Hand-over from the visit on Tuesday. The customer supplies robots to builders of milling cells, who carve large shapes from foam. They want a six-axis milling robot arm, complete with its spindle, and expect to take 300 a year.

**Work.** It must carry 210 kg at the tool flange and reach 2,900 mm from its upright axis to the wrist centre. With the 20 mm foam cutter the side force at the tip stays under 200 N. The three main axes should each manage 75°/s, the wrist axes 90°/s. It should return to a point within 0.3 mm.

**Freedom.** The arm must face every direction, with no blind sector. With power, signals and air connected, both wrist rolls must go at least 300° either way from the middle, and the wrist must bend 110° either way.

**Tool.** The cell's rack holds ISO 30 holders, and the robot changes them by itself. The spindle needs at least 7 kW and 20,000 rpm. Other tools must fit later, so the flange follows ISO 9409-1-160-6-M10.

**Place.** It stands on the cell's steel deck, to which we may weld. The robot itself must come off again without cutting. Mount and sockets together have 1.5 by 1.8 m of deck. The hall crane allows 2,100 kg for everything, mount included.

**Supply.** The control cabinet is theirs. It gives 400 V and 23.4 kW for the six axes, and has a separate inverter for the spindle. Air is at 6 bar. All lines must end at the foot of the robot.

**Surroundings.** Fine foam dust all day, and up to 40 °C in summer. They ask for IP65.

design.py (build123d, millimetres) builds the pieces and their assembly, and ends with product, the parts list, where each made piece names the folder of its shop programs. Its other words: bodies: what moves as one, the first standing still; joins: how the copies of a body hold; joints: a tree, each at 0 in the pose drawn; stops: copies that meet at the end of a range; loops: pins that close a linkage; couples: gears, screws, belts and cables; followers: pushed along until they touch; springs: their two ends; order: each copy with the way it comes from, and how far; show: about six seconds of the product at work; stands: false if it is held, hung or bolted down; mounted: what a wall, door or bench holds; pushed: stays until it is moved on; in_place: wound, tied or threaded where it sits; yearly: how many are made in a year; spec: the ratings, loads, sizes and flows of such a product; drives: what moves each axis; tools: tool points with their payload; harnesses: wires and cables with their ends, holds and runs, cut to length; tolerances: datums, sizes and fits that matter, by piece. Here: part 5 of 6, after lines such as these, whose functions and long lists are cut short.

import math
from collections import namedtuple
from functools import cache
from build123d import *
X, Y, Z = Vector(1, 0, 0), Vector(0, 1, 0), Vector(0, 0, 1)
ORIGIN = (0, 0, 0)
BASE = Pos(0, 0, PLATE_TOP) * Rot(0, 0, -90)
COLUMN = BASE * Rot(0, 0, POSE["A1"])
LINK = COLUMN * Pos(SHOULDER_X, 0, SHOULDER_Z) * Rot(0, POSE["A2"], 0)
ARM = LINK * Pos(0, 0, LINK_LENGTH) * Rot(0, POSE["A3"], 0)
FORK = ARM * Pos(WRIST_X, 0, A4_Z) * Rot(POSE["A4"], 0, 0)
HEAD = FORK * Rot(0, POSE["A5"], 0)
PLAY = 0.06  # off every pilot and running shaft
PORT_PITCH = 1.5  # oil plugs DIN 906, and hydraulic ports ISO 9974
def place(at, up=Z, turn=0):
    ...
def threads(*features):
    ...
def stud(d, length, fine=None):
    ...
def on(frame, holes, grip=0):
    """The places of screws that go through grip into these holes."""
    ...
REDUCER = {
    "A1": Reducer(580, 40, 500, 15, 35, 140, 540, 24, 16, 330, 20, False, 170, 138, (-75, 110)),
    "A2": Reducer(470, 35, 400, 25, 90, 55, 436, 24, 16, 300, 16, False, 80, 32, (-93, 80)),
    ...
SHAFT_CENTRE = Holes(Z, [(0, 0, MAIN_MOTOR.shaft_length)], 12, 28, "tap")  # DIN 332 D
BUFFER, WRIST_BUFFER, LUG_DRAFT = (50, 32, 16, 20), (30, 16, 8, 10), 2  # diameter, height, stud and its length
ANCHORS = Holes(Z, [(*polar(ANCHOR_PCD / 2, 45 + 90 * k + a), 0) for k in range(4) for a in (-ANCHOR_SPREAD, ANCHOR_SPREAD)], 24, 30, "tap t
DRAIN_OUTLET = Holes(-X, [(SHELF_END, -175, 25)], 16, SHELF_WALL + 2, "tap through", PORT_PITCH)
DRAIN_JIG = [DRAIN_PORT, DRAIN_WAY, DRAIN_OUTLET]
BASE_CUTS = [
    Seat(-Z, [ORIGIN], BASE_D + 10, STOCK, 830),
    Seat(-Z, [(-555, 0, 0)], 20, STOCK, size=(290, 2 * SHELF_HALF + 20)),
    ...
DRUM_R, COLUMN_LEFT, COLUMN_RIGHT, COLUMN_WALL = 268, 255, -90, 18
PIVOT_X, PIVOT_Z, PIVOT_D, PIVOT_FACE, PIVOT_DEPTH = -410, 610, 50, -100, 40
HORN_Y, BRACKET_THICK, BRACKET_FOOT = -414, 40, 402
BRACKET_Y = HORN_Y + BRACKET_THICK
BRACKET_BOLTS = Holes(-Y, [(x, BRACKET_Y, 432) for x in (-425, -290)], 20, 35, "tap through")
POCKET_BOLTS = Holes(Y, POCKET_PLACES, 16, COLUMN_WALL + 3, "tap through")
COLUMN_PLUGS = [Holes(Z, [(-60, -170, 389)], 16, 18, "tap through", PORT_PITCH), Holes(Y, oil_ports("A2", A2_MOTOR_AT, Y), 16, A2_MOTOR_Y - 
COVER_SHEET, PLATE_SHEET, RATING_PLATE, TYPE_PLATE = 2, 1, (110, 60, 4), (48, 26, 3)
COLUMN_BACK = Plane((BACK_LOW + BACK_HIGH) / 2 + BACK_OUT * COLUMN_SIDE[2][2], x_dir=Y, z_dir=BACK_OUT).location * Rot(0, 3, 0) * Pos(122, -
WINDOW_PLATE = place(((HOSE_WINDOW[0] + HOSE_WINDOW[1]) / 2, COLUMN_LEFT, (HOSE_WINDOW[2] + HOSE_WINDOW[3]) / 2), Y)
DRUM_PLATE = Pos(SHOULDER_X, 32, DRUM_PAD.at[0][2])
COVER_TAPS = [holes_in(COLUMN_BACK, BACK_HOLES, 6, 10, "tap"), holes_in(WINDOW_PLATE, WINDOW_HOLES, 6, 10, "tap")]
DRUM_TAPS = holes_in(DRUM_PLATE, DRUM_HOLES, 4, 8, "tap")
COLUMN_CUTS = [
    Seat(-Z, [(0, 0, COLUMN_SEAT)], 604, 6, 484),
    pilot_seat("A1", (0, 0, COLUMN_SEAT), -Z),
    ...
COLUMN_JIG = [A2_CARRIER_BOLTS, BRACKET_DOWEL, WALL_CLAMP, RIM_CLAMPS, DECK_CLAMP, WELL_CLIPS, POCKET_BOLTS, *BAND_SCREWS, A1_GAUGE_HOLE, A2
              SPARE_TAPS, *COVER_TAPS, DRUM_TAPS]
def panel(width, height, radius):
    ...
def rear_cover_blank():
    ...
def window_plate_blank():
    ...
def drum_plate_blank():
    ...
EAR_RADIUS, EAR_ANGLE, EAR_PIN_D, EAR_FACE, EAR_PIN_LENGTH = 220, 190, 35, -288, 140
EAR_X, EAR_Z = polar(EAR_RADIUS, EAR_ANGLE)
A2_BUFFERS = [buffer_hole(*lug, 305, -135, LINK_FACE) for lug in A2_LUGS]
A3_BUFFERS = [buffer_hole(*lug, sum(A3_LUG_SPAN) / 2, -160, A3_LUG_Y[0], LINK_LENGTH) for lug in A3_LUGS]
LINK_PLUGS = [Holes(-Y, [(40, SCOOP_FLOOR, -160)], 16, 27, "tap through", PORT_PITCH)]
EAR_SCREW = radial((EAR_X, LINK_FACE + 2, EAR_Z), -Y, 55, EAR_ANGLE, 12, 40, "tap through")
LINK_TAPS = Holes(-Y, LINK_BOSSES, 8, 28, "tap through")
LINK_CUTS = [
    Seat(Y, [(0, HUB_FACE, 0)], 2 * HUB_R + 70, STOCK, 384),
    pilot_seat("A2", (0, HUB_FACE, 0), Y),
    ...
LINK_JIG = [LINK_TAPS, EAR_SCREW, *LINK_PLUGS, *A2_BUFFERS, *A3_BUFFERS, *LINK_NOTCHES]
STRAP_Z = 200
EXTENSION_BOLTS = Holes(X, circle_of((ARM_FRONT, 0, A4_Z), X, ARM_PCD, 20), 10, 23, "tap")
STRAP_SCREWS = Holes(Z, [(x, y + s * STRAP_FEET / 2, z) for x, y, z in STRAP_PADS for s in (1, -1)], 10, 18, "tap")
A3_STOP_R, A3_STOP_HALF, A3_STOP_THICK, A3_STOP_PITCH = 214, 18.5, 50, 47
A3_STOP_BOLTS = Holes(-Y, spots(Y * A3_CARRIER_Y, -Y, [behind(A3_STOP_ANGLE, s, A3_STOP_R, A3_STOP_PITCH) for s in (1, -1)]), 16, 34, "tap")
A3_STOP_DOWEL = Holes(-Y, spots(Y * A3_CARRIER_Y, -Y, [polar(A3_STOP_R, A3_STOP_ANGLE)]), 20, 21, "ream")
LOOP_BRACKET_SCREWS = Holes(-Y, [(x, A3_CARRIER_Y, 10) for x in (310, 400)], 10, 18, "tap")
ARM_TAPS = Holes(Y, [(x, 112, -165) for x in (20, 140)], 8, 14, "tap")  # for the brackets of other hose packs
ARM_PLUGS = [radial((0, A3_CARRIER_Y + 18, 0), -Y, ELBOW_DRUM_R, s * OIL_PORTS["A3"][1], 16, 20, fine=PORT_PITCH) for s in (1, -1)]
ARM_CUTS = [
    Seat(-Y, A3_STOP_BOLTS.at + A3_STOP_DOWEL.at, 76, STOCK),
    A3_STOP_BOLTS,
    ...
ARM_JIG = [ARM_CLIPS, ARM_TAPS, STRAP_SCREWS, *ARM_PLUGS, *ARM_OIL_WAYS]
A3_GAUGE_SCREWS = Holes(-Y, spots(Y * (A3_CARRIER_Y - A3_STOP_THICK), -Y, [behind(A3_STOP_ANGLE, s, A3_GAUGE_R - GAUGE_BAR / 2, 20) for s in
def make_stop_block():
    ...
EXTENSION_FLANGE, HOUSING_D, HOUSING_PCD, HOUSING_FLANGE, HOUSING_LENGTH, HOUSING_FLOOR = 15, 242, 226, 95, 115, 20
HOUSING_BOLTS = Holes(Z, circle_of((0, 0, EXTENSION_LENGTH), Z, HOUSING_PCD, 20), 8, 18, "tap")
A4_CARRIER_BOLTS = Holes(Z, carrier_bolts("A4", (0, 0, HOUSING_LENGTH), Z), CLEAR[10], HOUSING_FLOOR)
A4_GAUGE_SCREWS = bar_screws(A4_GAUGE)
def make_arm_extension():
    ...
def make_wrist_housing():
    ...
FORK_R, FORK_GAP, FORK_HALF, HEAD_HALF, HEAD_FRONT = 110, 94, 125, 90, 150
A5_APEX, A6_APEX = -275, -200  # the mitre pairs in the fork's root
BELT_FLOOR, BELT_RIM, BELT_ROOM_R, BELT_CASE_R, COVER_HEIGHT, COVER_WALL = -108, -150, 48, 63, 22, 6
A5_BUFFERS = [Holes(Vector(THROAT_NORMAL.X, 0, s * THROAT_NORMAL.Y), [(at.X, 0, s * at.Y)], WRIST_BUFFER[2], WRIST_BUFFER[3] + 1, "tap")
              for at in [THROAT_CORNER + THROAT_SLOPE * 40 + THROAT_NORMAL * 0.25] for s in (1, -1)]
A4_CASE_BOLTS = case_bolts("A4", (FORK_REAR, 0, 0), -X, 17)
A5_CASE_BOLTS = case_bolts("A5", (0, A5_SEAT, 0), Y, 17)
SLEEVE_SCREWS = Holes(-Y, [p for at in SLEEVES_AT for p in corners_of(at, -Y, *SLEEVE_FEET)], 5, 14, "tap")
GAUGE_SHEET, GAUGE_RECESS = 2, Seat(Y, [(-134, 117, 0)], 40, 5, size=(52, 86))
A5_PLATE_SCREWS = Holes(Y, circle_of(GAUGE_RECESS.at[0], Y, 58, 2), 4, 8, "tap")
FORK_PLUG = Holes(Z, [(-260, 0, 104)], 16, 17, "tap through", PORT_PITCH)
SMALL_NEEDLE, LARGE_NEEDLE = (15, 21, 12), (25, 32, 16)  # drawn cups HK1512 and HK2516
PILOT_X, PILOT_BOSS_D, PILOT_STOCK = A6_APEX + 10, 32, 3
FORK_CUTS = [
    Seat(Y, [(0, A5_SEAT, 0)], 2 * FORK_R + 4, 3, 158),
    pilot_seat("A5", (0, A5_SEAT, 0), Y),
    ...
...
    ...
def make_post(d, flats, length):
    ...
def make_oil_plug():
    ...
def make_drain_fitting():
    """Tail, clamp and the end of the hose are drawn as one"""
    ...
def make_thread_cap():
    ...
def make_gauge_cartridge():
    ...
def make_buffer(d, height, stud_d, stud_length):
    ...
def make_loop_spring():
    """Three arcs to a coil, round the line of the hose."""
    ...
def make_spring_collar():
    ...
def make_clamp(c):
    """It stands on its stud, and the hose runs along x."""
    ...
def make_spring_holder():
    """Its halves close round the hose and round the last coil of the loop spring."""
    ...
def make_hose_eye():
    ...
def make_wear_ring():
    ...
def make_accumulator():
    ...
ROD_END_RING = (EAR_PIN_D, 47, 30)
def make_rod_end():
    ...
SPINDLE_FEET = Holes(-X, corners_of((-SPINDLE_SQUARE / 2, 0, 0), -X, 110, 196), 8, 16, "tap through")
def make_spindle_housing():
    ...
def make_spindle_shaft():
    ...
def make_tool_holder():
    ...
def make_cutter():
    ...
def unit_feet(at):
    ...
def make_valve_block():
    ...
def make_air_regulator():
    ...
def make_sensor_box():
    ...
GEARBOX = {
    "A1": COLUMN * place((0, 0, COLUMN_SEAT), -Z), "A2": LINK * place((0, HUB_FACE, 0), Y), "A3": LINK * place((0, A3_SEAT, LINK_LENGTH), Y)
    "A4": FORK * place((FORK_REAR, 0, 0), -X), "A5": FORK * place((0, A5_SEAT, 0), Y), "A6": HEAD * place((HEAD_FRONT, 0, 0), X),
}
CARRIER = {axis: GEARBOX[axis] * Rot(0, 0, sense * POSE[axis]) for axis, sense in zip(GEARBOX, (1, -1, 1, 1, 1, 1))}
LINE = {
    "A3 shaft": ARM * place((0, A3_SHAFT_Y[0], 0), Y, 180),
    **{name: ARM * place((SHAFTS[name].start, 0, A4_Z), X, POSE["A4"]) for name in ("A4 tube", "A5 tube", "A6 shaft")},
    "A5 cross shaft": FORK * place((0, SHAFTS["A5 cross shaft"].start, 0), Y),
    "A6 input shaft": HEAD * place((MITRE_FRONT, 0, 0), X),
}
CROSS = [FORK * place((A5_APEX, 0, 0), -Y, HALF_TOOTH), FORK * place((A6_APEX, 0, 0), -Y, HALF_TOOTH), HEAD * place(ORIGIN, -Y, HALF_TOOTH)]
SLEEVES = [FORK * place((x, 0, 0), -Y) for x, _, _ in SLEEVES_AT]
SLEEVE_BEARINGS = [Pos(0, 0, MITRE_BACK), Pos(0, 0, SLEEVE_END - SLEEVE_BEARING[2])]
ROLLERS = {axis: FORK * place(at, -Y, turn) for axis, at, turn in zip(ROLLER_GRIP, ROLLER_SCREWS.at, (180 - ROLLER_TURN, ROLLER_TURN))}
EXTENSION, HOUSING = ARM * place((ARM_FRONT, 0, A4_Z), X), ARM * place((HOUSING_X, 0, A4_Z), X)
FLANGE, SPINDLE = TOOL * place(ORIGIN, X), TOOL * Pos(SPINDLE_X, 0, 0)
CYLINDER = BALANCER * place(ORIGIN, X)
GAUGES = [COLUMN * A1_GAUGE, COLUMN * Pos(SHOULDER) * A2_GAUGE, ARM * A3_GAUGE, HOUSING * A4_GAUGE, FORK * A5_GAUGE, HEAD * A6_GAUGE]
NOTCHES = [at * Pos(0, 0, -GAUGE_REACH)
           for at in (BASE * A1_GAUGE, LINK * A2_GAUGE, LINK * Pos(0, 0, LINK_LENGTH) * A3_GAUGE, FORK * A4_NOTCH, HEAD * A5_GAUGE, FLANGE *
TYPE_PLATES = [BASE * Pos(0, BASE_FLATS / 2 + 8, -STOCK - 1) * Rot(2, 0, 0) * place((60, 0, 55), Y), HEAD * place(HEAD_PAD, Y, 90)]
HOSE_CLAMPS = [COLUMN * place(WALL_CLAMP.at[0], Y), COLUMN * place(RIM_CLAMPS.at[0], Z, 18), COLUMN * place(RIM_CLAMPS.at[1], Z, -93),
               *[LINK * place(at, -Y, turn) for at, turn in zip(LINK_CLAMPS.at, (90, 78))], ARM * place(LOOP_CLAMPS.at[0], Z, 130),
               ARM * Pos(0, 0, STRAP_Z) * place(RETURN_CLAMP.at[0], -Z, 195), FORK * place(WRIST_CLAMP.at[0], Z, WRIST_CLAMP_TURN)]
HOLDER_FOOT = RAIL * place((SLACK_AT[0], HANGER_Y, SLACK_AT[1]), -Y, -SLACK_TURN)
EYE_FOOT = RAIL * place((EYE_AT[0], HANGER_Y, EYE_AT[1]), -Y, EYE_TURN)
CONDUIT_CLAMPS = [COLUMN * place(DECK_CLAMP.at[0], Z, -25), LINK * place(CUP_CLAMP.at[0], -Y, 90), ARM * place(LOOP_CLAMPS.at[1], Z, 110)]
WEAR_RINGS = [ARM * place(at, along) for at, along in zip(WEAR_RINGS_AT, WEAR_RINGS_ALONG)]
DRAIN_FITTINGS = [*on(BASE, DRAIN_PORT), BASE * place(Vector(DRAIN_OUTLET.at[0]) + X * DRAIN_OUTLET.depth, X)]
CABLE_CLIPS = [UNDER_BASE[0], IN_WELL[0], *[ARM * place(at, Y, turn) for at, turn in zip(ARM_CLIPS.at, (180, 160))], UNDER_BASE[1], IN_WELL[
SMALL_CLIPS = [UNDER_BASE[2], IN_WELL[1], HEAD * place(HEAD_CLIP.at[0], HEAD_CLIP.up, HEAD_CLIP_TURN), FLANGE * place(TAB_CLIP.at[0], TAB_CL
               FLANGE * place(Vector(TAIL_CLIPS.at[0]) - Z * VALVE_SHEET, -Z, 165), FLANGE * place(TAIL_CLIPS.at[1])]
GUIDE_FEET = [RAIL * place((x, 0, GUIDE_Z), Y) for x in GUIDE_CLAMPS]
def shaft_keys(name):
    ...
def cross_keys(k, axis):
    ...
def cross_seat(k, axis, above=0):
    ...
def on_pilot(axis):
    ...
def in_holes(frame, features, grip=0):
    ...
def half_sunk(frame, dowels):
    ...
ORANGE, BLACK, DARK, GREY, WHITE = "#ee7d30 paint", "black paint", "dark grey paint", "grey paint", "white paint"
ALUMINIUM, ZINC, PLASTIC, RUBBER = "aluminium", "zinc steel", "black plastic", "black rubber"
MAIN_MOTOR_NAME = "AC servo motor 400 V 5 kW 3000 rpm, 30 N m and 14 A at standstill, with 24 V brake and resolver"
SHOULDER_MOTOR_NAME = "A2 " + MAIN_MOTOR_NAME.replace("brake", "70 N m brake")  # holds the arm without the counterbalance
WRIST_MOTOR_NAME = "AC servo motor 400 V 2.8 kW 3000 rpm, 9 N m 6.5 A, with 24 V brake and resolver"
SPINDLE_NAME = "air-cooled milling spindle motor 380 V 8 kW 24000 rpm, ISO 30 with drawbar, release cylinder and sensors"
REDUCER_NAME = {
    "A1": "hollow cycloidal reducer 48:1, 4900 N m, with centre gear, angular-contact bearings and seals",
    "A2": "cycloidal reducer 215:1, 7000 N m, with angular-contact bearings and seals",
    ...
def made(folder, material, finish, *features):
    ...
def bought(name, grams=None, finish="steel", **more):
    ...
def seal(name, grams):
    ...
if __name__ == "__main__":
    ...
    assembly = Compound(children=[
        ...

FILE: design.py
        FORK * place((PILOT_X - END_PLAY, 0, 0), -X) * make_loose_bush(*THRUSTS["shaft"]),  # Shaft thrust bearing-1
        LINE["A5 tube"] * Pos(0, 0, shaft_length("A5 tube")) * make_loose_bush(*THRUSTS["shaft"]),  # Shaft thrust bearing-2
        FORK * place((A6_APEX - MITRE_BACK - CIRCLIP[2], 0, 0), -X) * make_tube(*GEAR_SPACERS["long"]),  # Long gear spacer-1
        FORK * place((A5_APEX, 0, 0), -X) * make_mitre_gear(25),  # A5 driving gear-1
        LINE["A6 shaft"] * make_shaft("A6 shaft"),  # A6 shaft-1
        shaft_keys("A6 shaft")[0] * make_key(LONG_KEY),  # Long key-1
        shaft_keys("A6 shaft")[1] * make_key(SMALL_KEY),  # A6 shaft key-1
        FORK * place((A6_APEX, 0, 0), -X) * make_mitre_gear(15),  # A6 driving gear-1
        FORK * place((A6_APEX - MITRE_FRONT, 0, 0), X) * make_tube(*GEAR_SPACERS["front"]),  # Front gear spacer-1
        EXTENSION * make_arm_extension(),  # Arm extension-1
        *[at * make_cap_screw(10, 30) for at in on(ARM, EXTENSION_BOLTS, EXTENSION_FLANGE)],  # Extension screw
        HOUSING * make_wrist_housing(),  # Wrist housing-1
        *[at * make_cap_screw(8, 110) for at in on(EXTENSION, HOUSING_BOLTS, HOUSING_FLANGE)],  # Housing screw
        *[HOUSING * place(Vector(at) - Z * HOUSING_FLOOR, -Z) * make_cap_screw(10, 30) for at in A4_CARRIER_BOLTS.at],  # A4 carrier bolt
        GEARBOX["A4"] * make_reducer_case("A4"),  # A4 reducer case-1
        CARRIER["A4"] * make_reducer_carrier("A4"),  # A4 carrier-1
        *[CARRIER["A4"] * at * make_main_bearing("A4") for at in bearing_places("A4")],  # A4 main bearing
        *[CARRIER["A4"] * at * make_cycloid_disc("A4") for at in disc_places("A4")],  # A4 cycloid disc
        *[CARRIER["A4"] * Pos(*at) * make_crank("A4") for at in cranks("A4")],  # A4 crank
        GEARBOX["A4"] * make_reducer_input("A4"),  # A4 reducer input-1
        on_pilot("A4") * make_o_ring(*PILOT_RINGS["A4"]),  # A4 pilot seal-1
        *[at * make_cap_screw(8, 30) for at in on(FORK, A4_CASE_BOLTS, REDUCER["A4"].thick)],  # A4 case bolt
        FORK * make_wrist_fork(),  # Wrist fork-1
        *[at * make_bearing_sleeve() for at in SLEEVES],  # Bearing sleeve
        *[at * Pos(0, 0, SLEEVE_SEAL_Z) * make_lip_seal(*SLEEVE_SEAL) for at in SLEEVES],  # Sleeve seal
        *[at * Pos(0, 0, SLEEVE_RING_Z) * make_o_ring(*SLEEVE_RING) for at in SLEEVES],  # Sleeve ring
        *[at * make_cap_screw(5, 16) for at in on(FORK, SLEEVE_SCREWS, SLEEVE_FLANGE)],  # Sleeve screw
        *[sleeve * at * make_ring(SLEEVE_BEARING, True) for sleeve in SLEEVES for at in SLEEVE_BEARINGS],  # Sleeve bearing outer
        *[CROSS[0] * at * make_ring(SLEEVE_BEARING, False) for at in SLEEVE_BEARINGS],  # Sleeve bearing inner
        *[CROSS[1] * at * make_ring(SLEEVE_BEARING, False) for at in SLEEVE_BEARINGS],  # Sleeve bearing inner
        *[CROSS[2] * at * make_ring(SLEEVE_BEARING, False) for at in SLEEVE_BEARINGS],  # Sleeve bearing inner
        CROSS[0] * make_cross_tube("A5"),  # Long cross tube-1
        CROSS[1] * make_cross_tube("A6"),  # Short cross tube-1
        CROSS[2] * make_cross_tube("A6"),  # Short cross tube-2
        *[at * make_key(TUBE_KEY) for at in cross_keys(0, "A5")],  # Cross tube key
        *[at * make_key(TUBE_KEY) for at in cross_keys(1, "A6")],  # Cross tube key
        *[at * make_key(TUBE_KEY) for at in cross_keys(2, "A6")],  # Cross tube key
        CROSS[0] * make_mitre_gear(25),  # Cross gear-1
        CROSS[1] * make_mitre_gear(25),  # Cross gear-2
        CROSS[2] * make_mitre_gear(25),  # Cross gear-3
        CROSS[0] * Pos(0, 0, CHEEK_BELTS["A5"]) * make_pulley(PULLEY_SEAT, TUBE_KEY),  # Cross pulley-1
        CROSS[1] * Pos(0, 0, CHEEK_BELTS["A6"]) * make_pulley(PULLEY_SEAT, TUBE_KEY),  # Cross pulley-2
        CROSS[2] * Pos(0, 0, CHEEK_BELTS["A6"]) * make_pulley(PULLEY_SEAT, TUBE_KEY, False),  # A6 cross pulley-1
        cross_seat(0, "A5") * make_lip_seal(*END_CAP),  # End cap-1
        cross_seat(1, "A6") * make_lip_seal(*END_CAP),  # End cap-2
        cross_seat(2, "A6") * make_bush(*SMALL_NEEDLE),  # Small needle bearing-3
        cross_seat(2, "A6", NEEDLE_SEAT - SMALL_SEAL[2]) * make_lip_seal(*SMALL_SEAL),  # Small shaft seal-2
        SLEEVES[0] * Pos(0, 0, CHEEK_BELTS["A5"]) * make_belt(-A5_APEX),  # A5 belt-1
        SLEEVES[1] * Pos(0, 0, CHEEK_BELTS["A6"]) * make_belt(-A6_APEX),  # A6 belt-1
        ROLLERS["A5"] * make_tension_roller("A5"),  # A5 tension roller-1
        ROLLERS["A5"] * Pos(0, 0, ROLLER_GRIP["A5"]) * make_cap_screw(10, 55),  # A5 roller screw-1
        ROLLERS["A6"] * make_tension_roller("A6"),  # A6 tension roller-1
        ROLLERS["A6"] * Pos(0, 0, ROLLER_GRIP["A6"]) * make_cap_screw(10, 35),  # A6 roller screw-1
        LINE["A5 cross shaft"] * make_shaft("A5 cross shaft"),  # A5 cross shaft-1
        *[at * make_key(SMALL_KEY) for at in shaft_keys("A5 cross shaft")],  # A5 cross key
        LINE["A5 cross shaft"] * make_pulley(15, SMALL_KEY),  # A5 cross pulley-1
        FORK * place((0, BELT_RIM + (COVER_GASKET - COVER_GAP) / 2, 0), -Y) * make_cover_gasket(),  # Cover gasket-1
        FORK * Pos(0, -COVER_GAP, 0) * make_belt_cover(),  # Belt cover-1
        *[at * make_cap_screw(5, 25) for at in on(FORK, PLAIN_COVER_SCREWS, COVER_GRIP + COVER_GAP)],  # Cover screw
        FORK * make_clamp_lug(),  # Clamp lug-1
        *[at * make_cap_screw(5, 40) for at in on(FORK, LUG_SCREWS, BELT_RIM - LUG_FACE + LUG_THICK)],  # Lug screw
        GEARBOX["A5"] * make_reducer_case("A5"),  # A5 reducer case-1
        CARRIER["A5"] * make_reducer_carrier("A5"),  # A5 carrier-1
        *[CARRIER["A5"] * at * make_main_bearing("A5") for at in bearing_places("A5")],  # A5 main bearing
        *[CARRIER["A5"] * at * make_cycloid_disc("A5") for at in disc_places("A5")],  # A5 cycloid disc
        *[CARRIER["A5"] * Pos(*at) * make_crank("A5") for at in cranks("A5")],  # A5 crank
        GEARBOX["A5"] * make_reducer_input("A5"),  # A5 reducer input-1
        *[at * make_cap_screw(8, 30) for at in on(FORK, A5_CASE_BOLTS, REDUCER["A5"].thick)],  # A5 case bolt
        FORK * place((0, A5_CAP_Y, 0), Y) * make_turned(A5_CAP, CAP_JACKS),  # A5 cap-1
        *[at * make_button_screw(4, 5) for at in on(FORK * place((0, A5_CAP_Y, 0), Y), CAP_JACKS)],  # Cap screw
        *[at * make_cap_screw(12, 80) for at in on(CARRIER["A5"], carrier_holes("A5"))],  # A5 carrier bolt
        HEAD * make_wrist_head(),  # Wrist head-1
        HEAD * place((0, -HEAD_HALF, 0), Y) * make_ring(HEAD_BEARING, True),  # Head bearing outer-1
        FORK * place((0, -HEAD_HALF, 0), Y) * make_ring(HEAD_BEARING, False),  # Head bearing inner-1
        HEAD * place((0, HEAD_SEAL_Y, 0), Y) * make_lip_seal(*HEAD_SEAL),  # Head seal-1
        HEAD * place((0, HEAD_HALF, 0), -Y) * make_lip_seal(*CROSS_SEAL),  # Cross shaft seal-1
        LINE["A6 input shaft"] * make_shaft("A6 input shaft"),  # A6 input shaft-1
        shaft_keys("A6 input shaft")[0] * make_key(SMALL_KEY),  # A6 input key-1
        shaft_keys("A6 input shaft")[1] * make_key(LONG_KEY),  # Long key-2
        HEAD * place(ORIGIN, X) * make_mitre_gear(15, PLAY),  # A6 input gear-1
        HEAD * place((MITRE_BACK, 0, 0), X) * make_tube(*GEAR_SPACERS["short"]),  # Short gear spacer-1
        HEAD * place((HEAD_WEB[1], 0, 0), -X) * make_ring(WEB_BEARING, True),  # Web bearing outer-1
        HEAD * place((HEAD_WEB[1], 0, 0), -X) * make_ring(WEB_BEARING, False),  # Web bearing inner-1
        HEAD * place((HEAD_WEB[1], 0, 0), X) * make_retaining_ring(*WEB_CIRCLIP),  # Web circlip-1
        GEARBOX["A6"] * make_reducer_case("A6"),  # A6 reducer case-1
        CARRIER["A6"] * make_reducer_carrier("A6"),  # A6 carrier-1
        *[CARRIER["A6"] * at * make_main_bearing("A6") for at in bearing_places("A6")],  # A6 main bearing
        *[CARRIER["A6"] * at * make_cycloid_disc("A6") for at in disc_places("A6")],  # A6 cycloid disc
        *[CARRIER["A6"] * Pos(*at) * make_crank("A6") for at in cranks("A6")],  # A6 crank
        GEARBOX["A6"] * make_reducer_input("A6"),  # A6 reducer input-1
        on_pilot("A6") * make_o_ring(*PILOT_RINGS["A6"]),  # A6 pilot seal-1
        *[at * make_cap_screw(8, 30) for at in on(HEAD, PLAIN_CASE_BOLTS, REDUCER["A6"].thick)],  # A6 case bolt
        GAUGES[5] * make_gauge_angle(),  # Gauge angle-1
        HEAD * make_clip_plate(),  # Clip plate-1
        *[at * make_cap_screw(8, 35) for bolts in (ANGLE_BOLTS, CLIP_PLATE_BOLTS) for at in on(HEAD, bolts, REDUCER["A6"].thick + ANGLE_SHEET)],  # Angle bolt
        FLANGE * make_turned(TOOL_FLANGE, *FLANGE_CUTS, *FLANGE_JIG),  # Tool flange-1
        *[at * make_cap_screw(10, 30) for at in on(FLANGE, FLANGE_BOLTS, FLANGE_GRIP)],  # Flange bolt
        FLANGE * Pos(FLANGE_DOWEL.at[0]) * Pos(0, 0, -10) * make_dowel(10, 24),  # Flange dowel-1
        FLANGE * make_turned(ADAPTER, *ADAPTER_CUTS),  # Spindle adapter-1
        *[at * make_cap_screw(10, 30) for at in on(FLANGE, FLANGE_TAPS, ADAPTER_GRIP)],  # Adapter screw
        FLANGE * make_spindle_saddle(),  # Spindle saddle-1
        *[at * make_cap_screw(8, 35) for at in on(FLANGE, SADDLE_BOLTS, SADDLE_THICK)],  # Saddle screw
        SPINDLE * make_spindle_housing(),  # Spindle housing-1
        *[at * make_cap_screw(8, 25) for at in on(FLANGE, SPINDLE_BOLTS, SADDLE_GRIP)],  # Spindle screw
        SPINDLE * make_spindle_shaft(),  # Spindle shaft-1
        SPINDLE * make_tool_holder(),  # Tool holder-1
        SPINDLE * make_cutter(),  # Cutter-1
        FLANGE * make_valve_plate(),  # Valve plate-1
        *[at * make_cap_screw(8, 25) for at in on(FLANGE, VALVE_PLATE_SCREWS, VALVE_SHEET)],  # Valve plate screw
        FLANGE * make_clip_tab(),  # Clip tab-1
        *[at * make_cap_screw(8, 20) for at in on(FLANGE, TAB_SCREWS, TAB_THICK)],  # Tab screw
        FLANGE * Pos(*VALVE_BLOCK_AT, ADAPTER_THICK) * make_valve_block(),  # Valve block-1
        FLANGE * Pos(*REGULATOR_AT, ADAPTER_THICK) * make_air_regulator(),  # Air regulator-1
        FLANGE * Pos(*SENSOR_BOX_AT, ADAPTER_THICK) * make_sensor_box(),  # Sensor box-1
        *[at * make_cap_screw(6, 16) for at in on(FLANGE, UNIT_SCREWS, VALVE_SHEET)],  # Unit screw
        COLUMN * make_balancer_bracket(),  # Balancer bracket-1
        *[at * make_hex_bolt(20, 70) for at in on(COLUMN, BRACKET_BOLTS, BRACKET_THICK)],  # Bracket bolt
        *[at * make_dowel(20, 70) for at in on(COLUMN, DOWEL_EYE, -70)],  # Bracket dowel
        COLUMN * place((PIVOT_X, HORN_Y, PIVOT_Z), Y) * make_turned(PIVOT_PIN),  # Pivot pin-1
        COLUMN * Pos(*PIN_SCREW.at[0][:2], PIVOT_Z + PIVOT_D / 2 + PIN_SCREW_LENGTH) * make_set_screw(12, PIN_SCREW_LENGTH),  # Pin screw-1
        LINK * place((EAR_X, EAR_SCREW.at[0][1], EAR_Z), EAR_SCREW.up) * Pos(0, 0, EAR_GROOVE[0] / 2 + PIN_SCREW_LENGTH) * make_set_screw(12, PIN_SCREW_LENGTH),  # Pin screw-2
        *[COLUMN * place((PIVOT_X, y, PIVOT_Z), up) * make_turned(PIVOT_SPACER) for y, up in ((PIVOT_FACE, -Y), (BRACKET_Y, Y))],  # Pivot spacer
        BALANCER * make_pivot_block(),  # Pivot block-1
        *[BALANCER * place(up * -BLOCK_WIDTH / 2, up) * make_bush(*PIVOT_BUSH) for up in (Y, -Y)],  # Pivot bush
        CYLINDER * Pos(0, 0, BARREL_X) * make_turned(BARREL),  # Barrel-1
        *[CYLINDER * Pos(0, 0, BARREL_X + z) * make_o_ring(BARREL_SPIGOT - 3, 2) for z in (4.5, BARREL_LENGTH - 4.5)],  # Barrel seal
        BALANCER * make_gland_block(),  # Gland block-1
        CYLINDER * Pos(0, 0, GLAND_LIP_X - ROD_SEAL[2]) * make_bush(*ROD_SEAL),  # Rod guide-1

        *[at * make_tie_rod() for at in on(BALANCER, TIE_HOLES, TIE_ROD_LENGTH - 19)],  # Tie rod
        *[at * make_nut() for at in on(BALANCER, TIE_HOLES, GLAND_X + GLAND_THICK - BLOCK_HALF)],  # Tie nut
        *[at * make_accumulator() for at in on(BALANCER, ACCUMULATOR_PORTS)],  # Accumulator
        *[at * make_pressure_gauge() for at in on(BALANCER, GLAND_PORTS[0])],  # Pressure gauge
        *[at * make_filling_valve() for at in on(BALANCER, GLAND_PORTS[1])],  # Filling coupling
        *[at * make_burst_disc() for at in on(BALANCER, GLAND_PORTS[2])],  # Burst disc
        *[at * make_breather() for at in on(BALANCER, BREATHER_PORT)],  # Breather
        *[at * make_post(8, 17, -HOOD_X[0] - BLOCK_HALF) for at in on(BALANCER, HOOD_POSTS)],  # Hood post
        BALANCER * make_balancer_hood(),  # Balancer hood-1
        *[BALANCER * place((0, y, s * HOOD_RIB_Z), -Y) * make_flat(hood_rib_blank(), HOOD_RIB) for y in (HOOD_HALF + HOOD_SHEET + HOOD_RIB, -HOOD_HALF - HOOD_SHEET) for s in (1, -1)],  # Hood rib
        BALANCER * make_hood_band(),  # Hood band-1
        BALANCER * place((sum(HOOD_BAND_X) / 2, HOOD_EYE / 2, HOOD_TOP + HOOD_SHEET + HOOD_BAND), -Y) * make_flat(hood_eye_blank(), HOOD_EYE),  # Hood eye-1
        BALANCER * make_hood_end(),  # Hood end-1
        CYLINDER * Pos(0, 0, GLAND_X - HOOD_END) * make_flat(hood_front_blank(), HOOD_END),  # Hood front-1
        *[at * make_button_screw(6, 12) for at in on(BALANCER, HOOD_FRONT_SCREWS, HOOD_END)],  # Hood front screw
        *[at * make_cap_screw(8, 16) for at in on(BALANCER, HOOD_POSTS, HOOD_END - HOOD_X[0] - BLOCK_HALF)],  # Hood screw
        CYLINDER * Pos(0, 0, PISTON_X) * make_grooved(PISTON, [SEAL_GROOVE, *RING_GROOVES]),  # Piston-1
        CYLINDER * Pos(0, 0, PISTON_X + SEAL_GROOVE[1]) * make_lip_seal(SEAL_GROOVE[0] - 0.6, BARREL_BORE, SEAL_GROOVE[2]),  # Piston seal-1
        *[CYLINDER * Pos(0, 0, PISTON_X + z) * make_loose_bush(root, BARREL_BORE, width) for root, z, width in RING_GROOVES],  # Piston ring
        CYLINDER * place((0, 0, PISTON_X + PISTON_FLOOR), -Z) * make_tube(*SCREW_SEAL),  # Piston washer-1
        CYLINDER * place((0, 0, PISTON_X + PISTON_FLOOR - SCREW_SEAL[2]), -Z) * make_cap_screw(20, 45),  # Piston screw-1
        CYLINDER * Pos(0, 0, PISTON_X + PISTON_LENGTH) * make_piston_rod(),  # Piston rod-1
        CYLINDER * Pos(0, 0, EAR_NOW.length - ROD_END_LENGTH) * Rot(0, 0, 90) * make_rod_end(),  # Rod end-1
        LINK * place((EAR_X, BALANCER_Y - ROD_END_RING[2] / 2, EAR_Z), Y) * make_tube(*ROD_END_RING),  # Rod end ring-1
        LINK * place((EAR_X, EAR_FACE, EAR_Z), Y) * make_grooved(EAR_PIN, [EAR_GROOVE], PULLER_THREAD),  # Ear pin-1
        *[LINK * place(Vector(EAR_X, BALANCER_Y, EAR_Z) + up * ROD_END_RING[2] / 2, up) * make_turned(EAR_SPACER) for up in (Y, -Y)],  # Ear spacer
        *[at * make_buffer(*BUFFER) for at in in_holes(LINK, A2_BUFFERS + A3_BUFFERS)],  # Buffer
        *[at * make_buffer(*WRIST_BUFFER) for at in in_holes(FORK, A5_BUFFERS)],  # Wrist buffer
        ARM * make_stop_block(),  # Stop block-1
        *[at * make_cap_screw(16, 80) for at in on(ARM, A3_STOP_BOLTS, A3_STOP_THICK)],  # Stop bolt
        *[at * make_dowel(20, 40) for at in half_sunk(ARM, A3_STOP_DOWEL)],  # Large dowel
        *[at * make_gauge_cartridge() for at in GAUGES],  # Gauge cartridge
        *[at * make_notch_pin() for at in NOTCHES],  # Notch pin
        *[GAUGES[k] * make_gauge_bar() for k in (1, 3)],  # Gauge bar
        *[at * make_sunk_screw(25) for k in (1, 3) for at in on(GAUGES[k], BAR_HOLES)],  # Bar screw
        GAUGES[2] * make_gauge_block(),  # Gauge block-1
        *[at * make_cap_screw(6, 40) for at in on(GAUGES[2], GAUGE_BLOCK_HOLES)],  # Block screw
        FORK * place(GAUGE_RECESS.at[0], Y) * make_flat(gauge_plate_blank(), GAUGE_SHEET),  # Gauge plate-1
        *[at * make_button_screw(4, 8) for at in on(FORK, A5_PLATE_SCREWS, GAUGE_SHEET)],  # Plate screw
        COLUMN * COLUMN_BACK * make_flat(rear_cover_blank(), COVER_SHEET),  # Rear cover-1
        COLUMN * WINDOW_PLATE * make_flat(window_plate_blank(), COVER_SHEET),  # Window plate-1
        *[at * make_button_screw(6, 10) for at in in_holes(COLUMN, COVER_TAPS, COVER_SHEET)],  # Column cover screw
        COLUMN * DRUM_PLATE * make_flat(drum_plate_blank(), COVER_SHEET),  # Drum plate-1
        *[at * make_button_screw(4, 8) for at in on(COLUMN, DRUM_TAPS, COVER_SHEET)],  # Plate screw
        COLUMN * place((-255, COLUMN_LEFT, 605), Y) * make_flat(panel(*RATING_PLATE), PLATE_SHEET),  # Rating plate-1
        TYPE_PLATES[0] * make_flat(panel(*TYPE_PLATE), PLATE_SHEET),  # Type plate-1
        TYPE_PLATES[1] * make_flat(panel(*TYPE_PLATE), PLATE_SHEET),  # Type plate-2
        *[at * make_thread_cap() for at in on(COLUMN, POCKET_BOLTS)],  # Thread cap
        *[at * make_button_screw(8, 12) for at in on(LINK, LINK_TAPS)],  # Blanking screw
        *[at * make_button_screw(8, 12) for at in on(ARM, ARM_TAPS)],  # Blanking screw
        *[at * make_oil_plug() for at in in_holes(COLUMN, COLUMN_PLUGS)],  # Oil plug
        *[at * make_oil_plug() for at in in_holes(LINK, LINK_PLUGS)],  # Oil plug
        *[at * make_oil_plug() for at in in_holes(ARM, ARM_PLUGS)],  # Oil plug
        *[at * make_oil_plug() for at in on(FORK, FORK_PLUG)],  # Oil plug
        *[at * make_oil_plug() for at in on(HEAD, HEAD_PLUG)],  # Oil plug
        *[at * make_oil_plug() for at in on(BASE, DRAIN_OUTLET)],  # Oil plug
        *[at * make_drain_fitting() for at in DRAIN_FITTINGS],  # Drain fitting
        ARM * Pos(0, 0, STRAP_Z) * make_rail_strap(0),  # Rear strap-1
        ARM * Pos(0, 0, STRAP_Z) * make_rail_strap(1),  # Front strap-1
        *[at * make_hex_bolt(10, 25) for at in on(ARM, STRAP_SCREWS, STRAP_THICK)],  # Strap bolt
        RAIL * place(ORIGIN, -Y) * make_hose_rail(),  # Hose rail-1
        *[at * make_clamp(GUIDE_CLAMP) for at in GUIDE_FEET],  # Guide clamp
        *[foot * place((0, 0, -RAIL_THICK), -Z) * make_nut() for foot in GUIDE_FEET],  # Clamp nut
        *[foot * place((0, 0, -LOOP_SHEET), -Z) * make_nut() for foot in (HOSE_CLAMPS[5], CONDUIT_CLAMPS[2])],  # Clamp nut
        HOSE_CLAMPS[7] * place((0, 0, -LUG_THICK), -Z) * make_nut(),  # Clamp nut-5
        HOSE_CLAMPS[6] * place((0, 0, -STRAP_THICK), -Z) * make_nut(),  # Clamp nut-6
        RAIL * place(Y * (HANGER_Y + HANGER_THICK), -Y) * make_flat(hanger_blank(), HANGER_THICK),  # Hose hanger-1
        EYE_FOOT * make_hose_eye(),  # Hose eye-1
        *[foot * place((0, 0, -HANGER_THICK), -Z) * make_nut() for foot in (EYE_FOOT, HOLDER_FOOT)],  # Clamp nut
        GUIDE * make_guide_tube(),  # Guide tube-1
        *[at * make_turned(GUIDE_RING, *RING_SCREWS) for at in [GUIDE * place(ORIGIN, -Z, 180), GUIDE * Pos(0, 0, GUIDE_LENGTH)]],  # Guide ring
        *[at * make_cap_screw(4, 10) for at in in_holes(GUIDE, GUIDE_HOLES)],  # Guide screw
        GUIDE * Pos(0, 0, RING_SEAT) * make_spring_collar(),  # Spring collar-1
        GUIDE * Pos(0, 0, RING_SEAT + COLLAR_LENGTH) * make_tube(SPRING_D - 2 * SPRING_WIRE, SPRING_D, SPRING_LENGTH),  # Return spring-1
        RAIL * make_loop_spring(),  # Loop spring-1
        HOLDER_FOOT * make_spring_holder(),  # Spring holder-1
        ARM * make_loop_bracket(),  # Loop bracket-1
        *[at * make_cap_screw(10, 20) for at in on(ARM, LOOP_BRACKET_SCREWS, LOOP_SHEET)],  # Loop bracket screw
        *[at * make_clamp(HOSE_CLAMP) for at in HOSE_CLAMPS[:3]],  # Hose clamp
        *[at * make_clamp(HOSE_CLAMP) for at in HOSE_CLAMPS[3:5]],  # Hose clamp
        *[at * make_clamp(HOSE_CLAMP) for at in HOSE_CLAMPS[5:7]],  # Hose clamp
        HOSE_CLAMPS[7] * make_clamp(HOSE_CLAMP),  # Hose clamp-8
        CONDUIT_CLAMPS[0] * make_clamp(CONDUIT_CLAMP),  # Conduit clamp-1
        CONDUIT_CLAMPS[1] * make_clamp(CONDUIT_CLAMP),  # Conduit clamp-2
        CONDUIT_CLAMPS[2] * make_clamp(CONDUIT_CLAMP),  # Conduit clamp-3
        CABLE_CLIPS[0] * make_clamp(CABLE_CLIP),  # Cable clip-1
        CABLE_CLIPS[1] * make_clamp(CABLE_CLIP),  # Cable clip-2
        *[at * make_clamp(CABLE_CLIP) for at in CABLE_CLIPS[2:4]],  # Cable clip
        CABLE_CLIPS[4] * make_clamp(CABLE_CLIP),  # Cable clip-5
        CABLE_CLIPS[5] * make_clamp(CABLE_CLIP),  # Cable clip-6
        *[at * make_clamp(SMALL_CLIP) for at in SMALL_CLIPS],  # Small clip
        *[at * make_wear_ring() for at in WEAR_RINGS],  # Wear ring
    ])

CROSS_TUBES = ["Long cross tube-1", "Short cross tube-1", "Short cross tube-2"]
CROSS_PULLEYS = ["Cross pulley-1", "Cross pulley-2", "A6 cross pulley-1"]
GLAND_FITTINGS = ["Pressure gauge-1", "Filling coupling-1", "Burst disc-1"]
ROUND_SOCKETS = ["Signal socket-1", "Spindle socket-1", "Data socket-1"]
product = {
    "name": "Six-axis milling robot, 210 kg at 2900 mm",
    "yearly": 300,
    "pieces": {
        "Mounting plate": made("mounting_plate", "mild steel S235", GREY, ANCHORS),
        "Frame beam": made("frame_beam", "mild steel S235", DARK),
        "Frame tie": made("frame_tie", "mild steel S235", DARK),
        "Base": made("base", "ductile iron", ORANGE, *BASE_CUTS, *DRAIN_JIG),
        "Anchor bolt": bought("ISO4017 M24x70"),
        "Base pin": bought("ISO2338 20x60"),
        "Base guard": made("base_guard", "steel DC01", BLACK),
        "Guard screw": bought("ISO4762 M6x12"),
        "Tube seal": seal("radial lip seal 120x150x12", 110),
        "Motor box": made("motor_box", "aluminium A356", BLACK, *BOX_CUTS, *BOX_PORTS["motor"], *BOX_SOCKETS["motor"]),
        "Data box": made("data_box", "aluminium A356", BLACK, *BOX_CUTS, *BOX_PORTS["data"], DATA_SOCKET),
        "Box screw": bought("ISO4762 M6x20"),
        "Box grommet": bought("split membrane grommet for an 80 mm hole", 15, RUBBER, material="rubber NBR"),
        "Earth screw": bought("ISO4017 M8x10"),
        "Lid gasket": bought("lid gasket 220 square, 2 thick, with steel stop rings 1.6", 16, RUBBER, material="rubber NBR"),
        "Box lid": made("box_lid", "steel DC01", BLACK),
        "Lid screw": bought("ISO4762 M5x12"),
        "Resolver board": made("resolver_board", "FR4", "green"),
        "Board post": bought("hexagon spacer M3x10, male-female", 2, "brass", threads=stud(3, 4.5) + threads(post_thread(3, BOARD_POST))),
        "Board screw": bought("ISO4762 M3x8"),
        "Motor socket": bought("heavy-duty panel socket 24B, 36 contacts, 690 V 40 A, with screen clamps", 420, ALUMINIUM),
        "Socket screw": bought("ISO4762 M4x10"),
        # Three inserts and codings, so that no plug fits another's socket
        "Signal socket": bought("M23 signal panel socket, 12 poles, coding N, 150 V 8 A", 60, "nickel", threads=stud(20, 14, 1.5)),
        "Spindle socket": bought("M23 power panel socket, 6 poles, 630 V 28 A", 70, "nickel", threads=stud(20, 14, 1.5)),
        "Data socket": bought("M23 signal panel socket, 9 poles, coding 20 degrees, 150 V 8 A", 60, "nickel", threads=stud(20, 14, 1.5)),
        "Air inlet": bought("push-in bulkhead fitting, 8 mm", 35, "nickel", threads=stud(16, 14, 1.5)),
        "A1 reducer case": bought(REDUCER_NAME["A1"], 53000, DARK),
        "A1 carrier": bought(REDUCER_NAME["A1"], 62000, threads=threads(carrier_holes("A1"))),
        "A1 main bearing": bought(REDUCER_NAME["A1"], 3200),
        "A1 cycloid disc": bought(REDUCER_NAME["A1"], 10000),
        "A1 crank": bought(REDUCER_NAME["A1"], 2300),
        "A1 reducer input": bought(REDUCER_NAME["A1"], 19000),
        "Large dowel": bought("ISO2338 20x40"),
        "Large diamond pin": bought("diamond locating pin 20 x 40, hardened and ground", 80),
        "Small dowel": bought("ISO2338 8x16"),
        "Small diamond pin": bought("diamond locating pin 8 x 16, hardened and ground", 5),
        "Carrier seal": bought("ORING 200x4"),
        "Pilot seal": bought("ORING 493x4"),
        "Port seal": bought("ORING 18x2"),
        "A1 carrier bolt": bought("ISO4762 M20x60"),
        "A1 case bolt": bought("ISO4762 M16x60"),
        "Stop finger": made("stop_finger", "structural steel S355", "blackened steel"),
        "Finger bolt": bought("ISO4762 M16x70"),
        "Stop slider": made("stop_slider", "structural steel S355", "blackened steel"),
        "Stop pad": bought("polyurethane stop pad 50x37x25, 92 Shore A", 55, "light grey plastic", material="rubber PU"),
        "Trough lid": made("trough_lid", "structural steel S355", ZINC),
        "Trough screw": bought("ISO4762 M10x25"),
        "Column": made("column", "ductile iron", ORANGE, *COLUMN_CUTS, *COLUMN_JIG),
        "Cable tube": made("cable_tube", "structural steel S355", "blackened steel"),
        "Motor seal": bought("ORING 174x3"),
        "A1 motor": bought("A1 " + MAIN_MOTOR_NAME, 5300, BLACK),
        "A1 stator": bought("A1 " + MAIN_MOTOR_NAME, 8500, "copper"),
        "A1 brake": bought("A1 " + MAIN_MOTOR_NAME, 4200),
        "A1 resolver": bought("A1 " + MAIN_MOTOR_NAME, 500, "brass"),
        "A1 rotor": bought("A1 " + MAIN_MOTOR_NAME, 8000, threads=threads(SHAFT_CENTRE)),
        "A1 pinion": made("a1_pinion", "case-hardening steel 16MnCr5", "steel"),
        "Pinion washer": bought("large washer DIN 9021, 13x37x3", 22),
        "Pinion screw": bought("ISO4017 M12x25"),
        "A1 motor screw": bought("ISO4762 M12x30"),
        "A2 reducer case": bought(REDUCER_NAME["A2"], 35000, ORANGE),
        "A2 carrier": bought(REDUCER_NAME["A2"], 41000, threads=threads(carrier_holes("A2"))),
        "A2 main bearing": bought(REDUCER_NAME["A2"], 2100),
        "A2 cycloid disc": bought(REDUCER_NAME["A2"], 6800),
        "A2 crank": bought(REDUCER_NAME["A2"], 1200),
        "A2 reducer input": bought(REDUCER_NAME["A2"], 3700),
        "A2 motor": bought(SHOULDER_MOTOR_NAME, 5300, BLACK),
        "A2 stator": bought(SHOULDER_MOTOR_NAME, 8500, "copper"),
        "A2 brake": bought(SHOULDER_MOTOR_NAME, 4200),
        "A2 resolver": bought(SHOULDER_MOTOR_NAME, 500, "brass"),
        "A2 rotor": bought(SHOULDER_MOTOR_NAME, 8000),
        "A2 motor screw": bought("ISO4762 M12x30"),
        "A2 carrier bolt": bought("ISO4762 M16x60"),
        "Shoulder band": made("shoulder_band", "steel DC01", DARK),
        "Band screw": bought("ISO4762 M6x12"),
        "Link arm": made("link_arm", "aluminium A356", ORANGE, *LINK_CUTS, *LINK_JIG),
        "A2 case bolt": bought("ISO4762 M16x60"),
        "A3 reducer case": bought(REDUCER_NAME["A3"], 17000, ORANGE),
        "A3 carrier": bought(REDUCER_NAME["A3"], 20000),
        "A3 main bearing": bought(REDUCER_NAME["A3"], 1000),
        "A3 cycloid disc": bought(REDUCER_NAME["A3"], 3400),
        "A3 crank": bought(REDUCER_NAME["A3"], 510),
        "A3 reducer input": bought(REDUCER_NAME["A3"], 1800),
        "A3 case bolt": bought("ISO4762 M12x50"),
        "Cup cover": made("cup_cover", "mild steel S235", ORANGE),
        "Cup screw": bought("ISO4762 M6x16"),
        "A3 carrier bolt": bought("ISO4762 M20x150"),
        "Forearm": made("forearm", "aluminium A356", ORANGE, *ARM_CUTS, *ARM_JIG),
        "Arm cap": bought("ribbed sealing cap for an 84 mm bore", 60, RUBBER, material="rubber NBR"),
        "Hole plug": bought("ribbed sealing plug 8x8", 0.4, RUBBER, material="rubber NBR"),
        "A3 motor": bought("A3 " + MAIN_MOTOR_NAME, 5300, BLACK),
        "A3 stator": bought("A3 " + MAIN_MOTOR_NAME, 8500, "copper"),
        "A3 brake": bought("A3 " + MAIN_MOTOR_NAME, 4200),
        "A3 resolver": bought("A3 " + MAIN_MOTOR_NAME, 500, "brass"),
        "A3 rotor": bought("A3 " + MAIN_MOTOR_NAME, 8000),
        "A3 motor screw": bought("ISO4762 M12x35"),
        "A3 shaft": made("a3_shaft", "hardened shaft steel", "steel"),
        "A3 key": bought("parallel key DIN 6885 A 10x8x36", 21),
        "A3 coupling": made("a3_coupling", "steel C45", "blackened steel", *COUPLING_SCREWS),
        "Coupling screw": bought("ISO4026 M8x8"),
        "A4 motor": bought("A4 " + WRIST_MOTOR_NAME, 3200, DARK),
        "A4 stator": bought("A4 " + WRIST_MOTOR_NAME, 4900, "copper"),
        "A4 brake": bought("A4 " + WRIST_MOTOR_NAME, 2000),
        "A4 resolver": bought("A4 " + WRIST_MOTOR_NAME, 260, "brass"),

        "A4 rotor": bought("A4 " + WRIST_MOTOR_NAME, 2600),
        "A5 motor": bought("A5 " + WRIST_MOTOR_NAME, 3200, DARK),
        "A5 stator": bought("A5 " + WRIST_MOTOR_NAME, 4900, "copper"),
        "A5 brake": bought("A5 " + WRIST_MOTOR_NAME, 2000),
        "A5 resolver": bought("A5 " + WRIST_MOTOR_NAME, 260, "brass"),
        "A5 rotor": bought("A5 " + WRIST_MOTOR_NAME, 2600),
        "A6 motor": bought("A6 " + WRIST_MOTOR_NAME, 3200, DARK),
        "A6 stator": bought("A6 " + WRIST_MOTOR_NAME, 4900, "copper"),
        "A6 brake": bought("A6 " + WRIST_MOTOR_NAME, 2000),
        "A6 resolver": bought("A6 " + WRIST_MOTOR_NAME, 260, "brass"),
        "A6 rotor": bought("A6 " + WRIST_MOTOR_NAME, 2600),
        "Wrist motor screw": bought("ISO4762 M10x30"),
        "Belt motor screw": bought("socket screw with ribbed flange M8x30", 19, threads=stud(8, 30)),
        "A4 motor pulley": bought("toothed pulley HTD 40-5M-15, bore 25 with taper bush 1108 and keyway", 380),
        "A5 motor pulley": bought("toothed pulley HTD 40-5M-15, bore 25 with taper bush 1108 and keyway", 380),
        "Motor belt": bought("toothed belt HTD 525-5M-15, high-performance grade CXP", 30, RUBBER, material="rubber CR"),
        "A4 tube": made("a4_tube", "hardened shaft steel", "steel"),
        "A4 tube key": bought("parallel key DIN 6885-3 A 12x6x20", 10),
        "A4 tube pulley": bought("toothed pulley HTD 40-5M-15 with hub, no flanges, bore 40 with 12 mm keyway", 380),
        "Large needle bearing": bought("sealed drawn cup needle bearing HK2516-2RS, 25x32x16", 27),
        "Large shaft seal": seal("lip seal G 25x32x4", 1.5),
        "Bridge bearing outer": bought("ball bearing 6008-2RS, 40x68x15", 130),
        "Bridge bearing inner": bought("ball bearing 6008-2RS, 40x68x15", 60),
        "A5 tube": made("a5_tube", "hardened shaft steel", "steel"),
        "A5 tube key": bought("parallel key DIN 6885-3 A 8x5x18", 5),
        "A5 tube pulley": bought("toothed pulley HTD 40-5M-15, no flanges, bore 25 with taper bush 1108 and shallow keyway", 360),
        "Small shaft seal": seal("lip seal G 15x21x3", 0.7),
        "Small needle bearing": bought("drawn cup needle bearing HK1512, 15x21x12", 11),
        "Snap ring": bought("snap ring SW 25 for shafts", 1),
        "Circlip": bought("circlip DIN 471 15x1", 0.7),
        "Large steady bearing": bought("sealed drawn cup needle bearing HK2516-2RS, 25x32x16", 27),
        "Small steady bearing": bought("sealed drawn cup needle bearing HK1516-2RS, 15x21x16", 15),
        "Gear thrust bearing": bought("needle thrust bearing AXK3552 with two LS washers, 35x52x9", 78),
        "Shaft thrust bearing": bought("needle thrust bearing AXK1528 with two AS washers, 15x28x4", 10),
        "Long gear spacer": made("long_gear_spacer", "structural steel S355", "steel"),
        "A5 driving gear": bought("hardened mitre gear, module 2.5, 24 teeth, bore 25 with 8 mm keyway", 190),
        "A6 shaft": made("a6_shaft", "hardened shaft steel", "steel"),
        "Long key": bought("parallel key DIN 6885 A 5x5x40", 8),
        "A6 shaft key": bought("parallel key DIN 6885 A 5x5x18", 3),
        "A6 driving gear": bought("hardened mitre gear, module 2.5, 24 teeth, bore 15 with 5 mm keyway", 240),
        "Arm extension": made("arm_extension", "aluminium A356", ORANGE, HOUSING_BOLTS),
        "Extension screw": bought("ISO4762 M10x30"),
        "Wrist housing": made("wrist_housing", "aluminium A356", ORANGE, A4_GAUGE_SCREWS),
        "Housing screw": bought("ISO4762 M8x110"),
        "A4 carrier bolt": bought("ISO4762 M10x30"),
        "A4 reducer case": bought(REDUCER_NAME["A4"], 3600, ORANGE),
        "A4 carrier": bought(REDUCER_NAME["A4"], 4300, threads=threads(carrier_holes("A4"))),
        "A4 main bearing": bought(REDUCER_NAME["A4"], 220),
        "A4 cycloid disc": bought(REDUCER_NAME["A4"], 720),
        "A4 crank": bought(REDUCER_NAME["A4"], 100),
        "A4 reducer input": bought(REDUCER_NAME["A4"], 390),
        "A4 pilot seal": bought("ORING 165x3"),
        "A4 case bolt": bought("ISO4762 M8x30"),
        "Wrist fork": made("wrist_fork", "aluminium A356", ORANGE, *FORK_CUTS, *FORK_JIG),
        "Bearing sleeve": made("bearing_sleeve", "steel C45", "blackened steel"),
        "Sleeve seal": seal("radial lip seal 25x42x7", 12),
        "Sleeve ring": bought("ORING 61x2.5"),
        "Sleeve screw": bought("ISO4762 M5x16"),
        "Sleeve bearing outer": bought("ball bearing 6005-2RS C4, 25x47x12", 55),
        "Sleeve bearing inner": bought("ball bearing 6005-2RS C4, 25x47x12", 25),
        "Long cross tube": made("long_cross_tube", "steel C45", "steel"),
        "Short cross tube": made("short_cross_tube", "steel C45", "steel"),
        "Cross tube key": bought("parallel key DIN 6885-3 A 8x5x18", 5),
        "Cross gear": bought("hardened mitre gear, module 2.5, 24 teeth, bore 25 with 8 mm keyway", 190),
        "Cross pulley": bought("toothed pulley HTD 40-5M-15, bore 30 with shallow 8 mm keyway", 350),
        "A6 cross pulley": bought("toothed pulley HTD 40-5M-15, no flanges, bore 30 with shallow 8 mm keyway", 330),
        "End cap": seal("rubber-covered end cap 21x6", 4),
        "A5 belt": bought("toothed belt HTD 750-5M-15, high-performance grade CXP", 42, RUBBER, material="rubber CR"),
        "A6 belt": bought("toothed belt HTD 600-5M-15, high-performance grade CXP", 34, RUBBER, material="rubber CR"),
        "A5 tension roller": bought("eccentric tension roller 60x18 on a 54 mm post", 420),
        "A5 roller screw": bought("ISO4762 M10x55"),
        "A6 tension roller": bought("eccentric tension roller 60x18 on a 32 mm post", 360),
        "A6 roller screw": bought("ISO4762 M10x35"),
        "A5 cross shaft": made("a5_cross_shaft", "hardened shaft steel", "steel"),
        "A5 cross key": bought("parallel key DIN 6885 A 5x5x18", 3),
        "A5 cross pulley": bought("toothed pulley HTD 40-5M-15, bore 15 with taper bush 1108 and keyway", 430),
        "Cover gasket": made("cover_gasket", "rubber NBR", RUBBER),
        "Belt cover": made("belt_cover", "aluminium A356", ORANGE),
        "Cover screw": bought("ISO4762 M5x25"),
        "Lug screw": bought("ISO4762 M5x40"),
        "A5 reducer case": bought(REDUCER_NAME["A5"], 4000, ORANGE),
        "A5 carrier": bought(REDUCER_NAME["A5"], 4700),
        "A5 main bearing": bought(REDUCER_NAME["A5"], 240),
        "A5 cycloid disc": bought(REDUCER_NAME["A5"], 780),
        "A5 crank": bought(REDUCER_NAME["A5"], 100),
        "A5 reducer input": bought(REDUCER_NAME["A5"], 420),
        "A5 case bolt": bought("ISO4762 M8x30"),
        "A5 cap": made("a5_cap", "aluminium 6061-T6", ORANGE, CAP_JACKS),
        "Cap screw": bought("ISO7380 M4x5"),
        "A5 carrier bolt": bought("ISO4762 M12x80"),
        "Wrist head": made("wrist_head", "aluminium A356", ORANGE, *HEAD_CUTS, *HEAD_JIG),
        "Head bearing outer": bought("ball bearing 6013-2RS C4, 65x100x18", 290),
        "Head bearing inner": bought("ball bearing 6013-2RS C4, 65x100x18", 150),
        "Head seal": seal("radial lip seal 65x90x10", 55),
        "Cross shaft seal": seal("radial lip seal 15x26x7", 5),
        "A6 input shaft": made("a6_input_shaft", "hardened shaft steel", "steel"),
        "A6 input key": bought("parallel key DIN 6885 A 5x5x18", 3),
        "A6 input gear": bought("hardened mitre gear, module 2.5, 24 teeth, bore 15 with 5 mm keyway", 240),
        "Short gear spacer": made("short_gear_spacer", "structural steel S355", "steel"),
        "Web bearing outer": bought("BEARING 6002"),
        "Web bearing inner": bought("BEARING 6002"),
        "Web circlip": bought("circlip DIN 472 32x1.2", 2.2),
        "A6 reducer case": bought(REDUCER_NAME["A6"], 2600, ORANGE),
        "A6 carrier": bought(REDUCER_NAME["A6"], 3100, threads=threads(carrier_holes("A6"))),
        "A6 main bearing": bought(REDUCER_NAME["A6"], 160),
        "A6 cycloid disc": bought(REDUCER_NAME["A6"], 520),
        "A6 crank": bought(REDUCER_NAME["A6"], 67),
        "A6 reducer input": bought(REDUCER_NAME["A6"], 280),
        "A6 pilot seal": bought("ORING 135x3"),
        "A6 case bolt": bought("ISO4762 M8x30"),
        "Gauge angle": made("gauge_angle", "mild steel S235", ZINC, CARTRIDGE_THREAD._replace(depth=ANGLE_SHEET)),
        "Angle bolt": bought("ISO4762 M8x35"),
        "Tool flange": made("tool_flange", "steel C45", "blackened steel", FLANGE_TAPS),
        "Flange bolt": bought("ISO4762 M10x30"),
        "Flange dowel": bought("ISO2338 10x24"),
        "Spindle adapter": made("spindle_adapter", "aluminium 6061-T6", WHITE, SADDLE_BOLTS),
        "Adapter screw": bought("ISO4762 M10x30"),
        "Spindle saddle": made("spindle_saddle", "aluminium 6061-T6", WHITE, VALVE_PLATE_SCREWS, TAB_SCREWS),
        "Saddle screw": bought("ISO4762 M8x35"),
        "Spindle housing": bought(SPINDLE_NAME, 24000, WHITE, threads=threads(SPINDLE_FEET)),
        "Spindle screw": bought("ISO4762 M8x25"),
        "Spindle shaft": bought(SPINDLE_NAME, 7000),
        "Tool holder": bought("collet chuck ISO 30 ER32", 750, "blackened steel"),
        "Cutter": bought("two-flute foam cutter 20x150", 330),
        "Valve plate": made("valve_plate", "aluminium 5052-H32", WHITE, TAIL_CLIPS),
        "Clamp lug": made("clamp_lug", "aluminium 5052-H32", WHITE),
        "Clip plate": made("clip_plate", "mild steel S235", ZINC, HEAD_CLIP),
        "Clip tab": made("clip_tab", "mild steel S235", ZINC, TAB_CLIP),
        "Tab screw": bought("ISO4762 M8x20"),
        "Valve plate screw": bought("ISO4762 M8x25"),
        "Valve block": bought("valve terminal, five solenoid valves 24 V 1 W", 1500, WHITE, threads=threads(unit_feet(VALVE_BLOCK_AT))),
        "Air regulator": bought("air service unit: shut-off valve, filter-regulator with gauge and fine filter, 6 bar", 550, ALUMINIUM, threads=threads(unit_feet(REGULATOR_AT))),
        "Sensor box": bought("passive M12 junction box, 24 V", 300, WHITE, threads=threads(unit_feet(SENSOR_BOX_AT))),
        "Unit screw": bought("ISO4762 M6x16"),
        "Balancer bracket": made("balancer_bracket", "structural steel S355", ORANGE, PIN_SCREW),
        "Bracket bolt": bought("ISO4017 M20x70"),
        "Bracket dowel": bought("ISO2338 20x70"),
        "Pivot pin": made("pivot_pin", "hardened shaft steel", "steel"),
        "Pin screw": bought("ISO4026 M12x35"),
        "Pivot spacer": made("pivot_spacer", "structural steel S355", "blackened steel"),
        "Pivot block": made("pivot_block", "structural steel S355", "blackened steel", *BLOCK_CUTS, BREATHER_PORT),
        "Pivot bush": bought("wrapped plain bearing 50x55x40", 125, "bronze"),
        "Barrel": made("barrel", "structural steel S355", "blackened steel"),
        "Barrel seal": bought("ORING 69x2"),
        "Gland block": made("gland_block", "structural steel S355", "blackened steel", *GLAND_JIG),
        "Rod guide": bought("rod guide bush with O-ring, rod seal and wiper, 35x45x20", 90, "bronze"),
        "Tie rod": bought("ROD M12x400"),
        "Tie nut": bought("ISO4032 M12"),
        "Accumulator": bought("diaphragm accumulator 1 l, 330 bar, nitrogen at 125 bar, M18x1.5 with port seal", 4600, BLACK, threads=stud(18, 12, PORT_PITCH)),
        "Pressure gauge": bought("glycerine-filled pressure gauge 40, 400 bar, M16x1.5 with seal", 110, threads=stud(16, 10, PORT_PITCH)),
        "Filling coupling": bought("self-closing hydraulic test coupling M16x1.5 with seal and cap", 70, threads=stud(16, 10, PORT_PITCH)),
        "Burst disc": bought("screw-in burst disc 330 bar, M16x1.5 with seal", 45, threads=stud(16, 10, PORT_PITCH)),
        "Breather": bought("breather filter M10x1, 10 micron", 15, "bronze", threads=stud(10, 7, 1)),
        "Hood post": bought("hexagon spacer M8x100, male-female", 190, threads=stud(8, 12) + threads(post_thread(8, -HOOD_X[0] - BLOCK_HALF))),
        "Balancer hood": made("balancer_hood", "steel DC01", BLACK),
        "Hood rib": made("hood_rib", "steel DC01", BLACK),
        "Hood band": made("hood_band", "steel DC01", BLACK),
        "Hood eye": made("hood_eye", "mild steel S235", BLACK),
        "Hood end": made("hood_end", "steel DC01", BLACK),
        "Hood screw": bought("ISO4762 M8x16"),
        "Piston": made("piston", "steel C45", "steel"),
        "Piston seal": seal("piston seal 60x50x6", 8),
        "Piston ring": bought("split PTFE-bronze guide ring 60x57x10", 8, "brown plastic", material="PTFE", flexible=True),
        "Piston washer": bought("bonded sealing washer 20.7x28x1.5", 3),
        "Piston screw": bought("ISO4762 M20x45"),
        "Piston rod": made("piston_rod", "hardened shaft steel", "chrome", *ROD_ENDS),
        "Rod end": bought("hydraulic rod end with plain bearing, bore 35, M20", 950, threads=stud(20, 30)),
        "Rod end ring": bought("hydraulic rod end with plain bearing, bore 35, M20", 180),
        "Ear pin": made("ear_pin", "alloy steel 42CrMo4", "steel", PULLER_THREAD),
        "Ear spacer": made("ear_spacer", "structural steel S355", "blackened steel"),
        "Buffer": bought("polyurethane stop buffer 50x32 on a steel core, M16", 190, "light grey plastic", threads=stud(*BUFFER[2:])),
        "Wrist buffer": bought("polyurethane stop buffer 30x16 on a steel core, M8", 28, "light grey plastic", threads=stud(*WRIST_BUFFER[2:])),
        "Stop block": made("stop_block", "structural steel S355", ORANGE, A3_GAUGE_SCREWS),
        "Stop bolt": bought("ISO4762 M16x80"),
        "Gauge cartridge": bought("zeroing gauge cartridge with sprung feeler and cap, M12", 50, threads=stud(12, 11)),
        "Notch pin": made("notch_pin", "steel C45", "blackened steel"),
        "Gauge bar": made("gauge_bar", "mild steel S235", ZINC, CARTRIDGE_THREAD),
        "Bar screw": bought("ISO10642 M6x25"),
        "Gauge block": made("gauge_block", "mild steel S235", ZINC, CARTRIDGE_THREAD),
        "Block screw": bought("ISO4762 M6x40"),
        "Gauge plate": made("gauge_plate", "steel DC01", ZINC),
        "Plate screw": bought("ISO7380 M4x8"),
        "Rear cover": made("rear_cover", "steel DC01", BLACK),
        "Window plate": made("window_plate", "steel DC01", BLACK),
        "Column cover screw": bought("ISO7380 M6x10"),
        "Drum plate": made("drum_plate", "steel DC01", DARK),
        "Rating plate": made("rating_plate", "aluminium 5052-H32", ALUMINIUM),
        "Type plate": made("type_plate", "aluminium 5052-H32", ALUMINIUM),
        "Thread cap": bought("plastic screw plug M16", 4, "light grey plastic", material="PA6", threads=stud(16, 10)),
        "Blanking screw": bought("ISO7380 M8x12"),
        "Oil plug": bought("magnetic taper plug DIN 906 M16x1.5 with thread sealant", 13, threads=stud(16, 10, PORT_PITCH)),
        "Drain fitting": bought("hose tail 9 mm with ear clamp, taper thread M16x1.5 with sealant", 35, "brass", threads=stud(16, 10, PORT_PITCH)),
        "Rear strap": made("rear_strap", "mild steel S235", ZINC),
        "Front strap": made("front_strap", "mild steel S235", ZINC, RETURN_CLAMP),
        "Strap bolt": bought("ISO4017 M10x25"),
        "Hose rail": made("hose_rail", "mild steel S235", ZINC),
        "Guide clamp": bought("hinged pipe clamp 110 with M12 stud", 420, PLASTIC, threads=stud(12, GUIDE_CLAMP.stud_length)),
        "Clamp nut": bought("ISO4032 M12"),
        "Guide tube": made("guide_tube", "aluminium 6061-T6", BLACK),
        "Guide ring": made("guide_ring", "acetal (POM)", PLASTIC, *RING_SCREWS),
        "Guide screw": bought("ISO4762 M4x10"),
        "Spring collar": bought("sliding spring collar with stop sleeve, for a 70 mm hose", 220, PLASTIC, material="PA6"),
        "Return spring": made("return_spring", "spring steel", "steel"),
        "Loop spring": bought("hose retraction spring for a 70 mm hose, 4 mm wire, 110 coils, 3200 free length", 2750, "steel", material="spring steel", flexible=True),
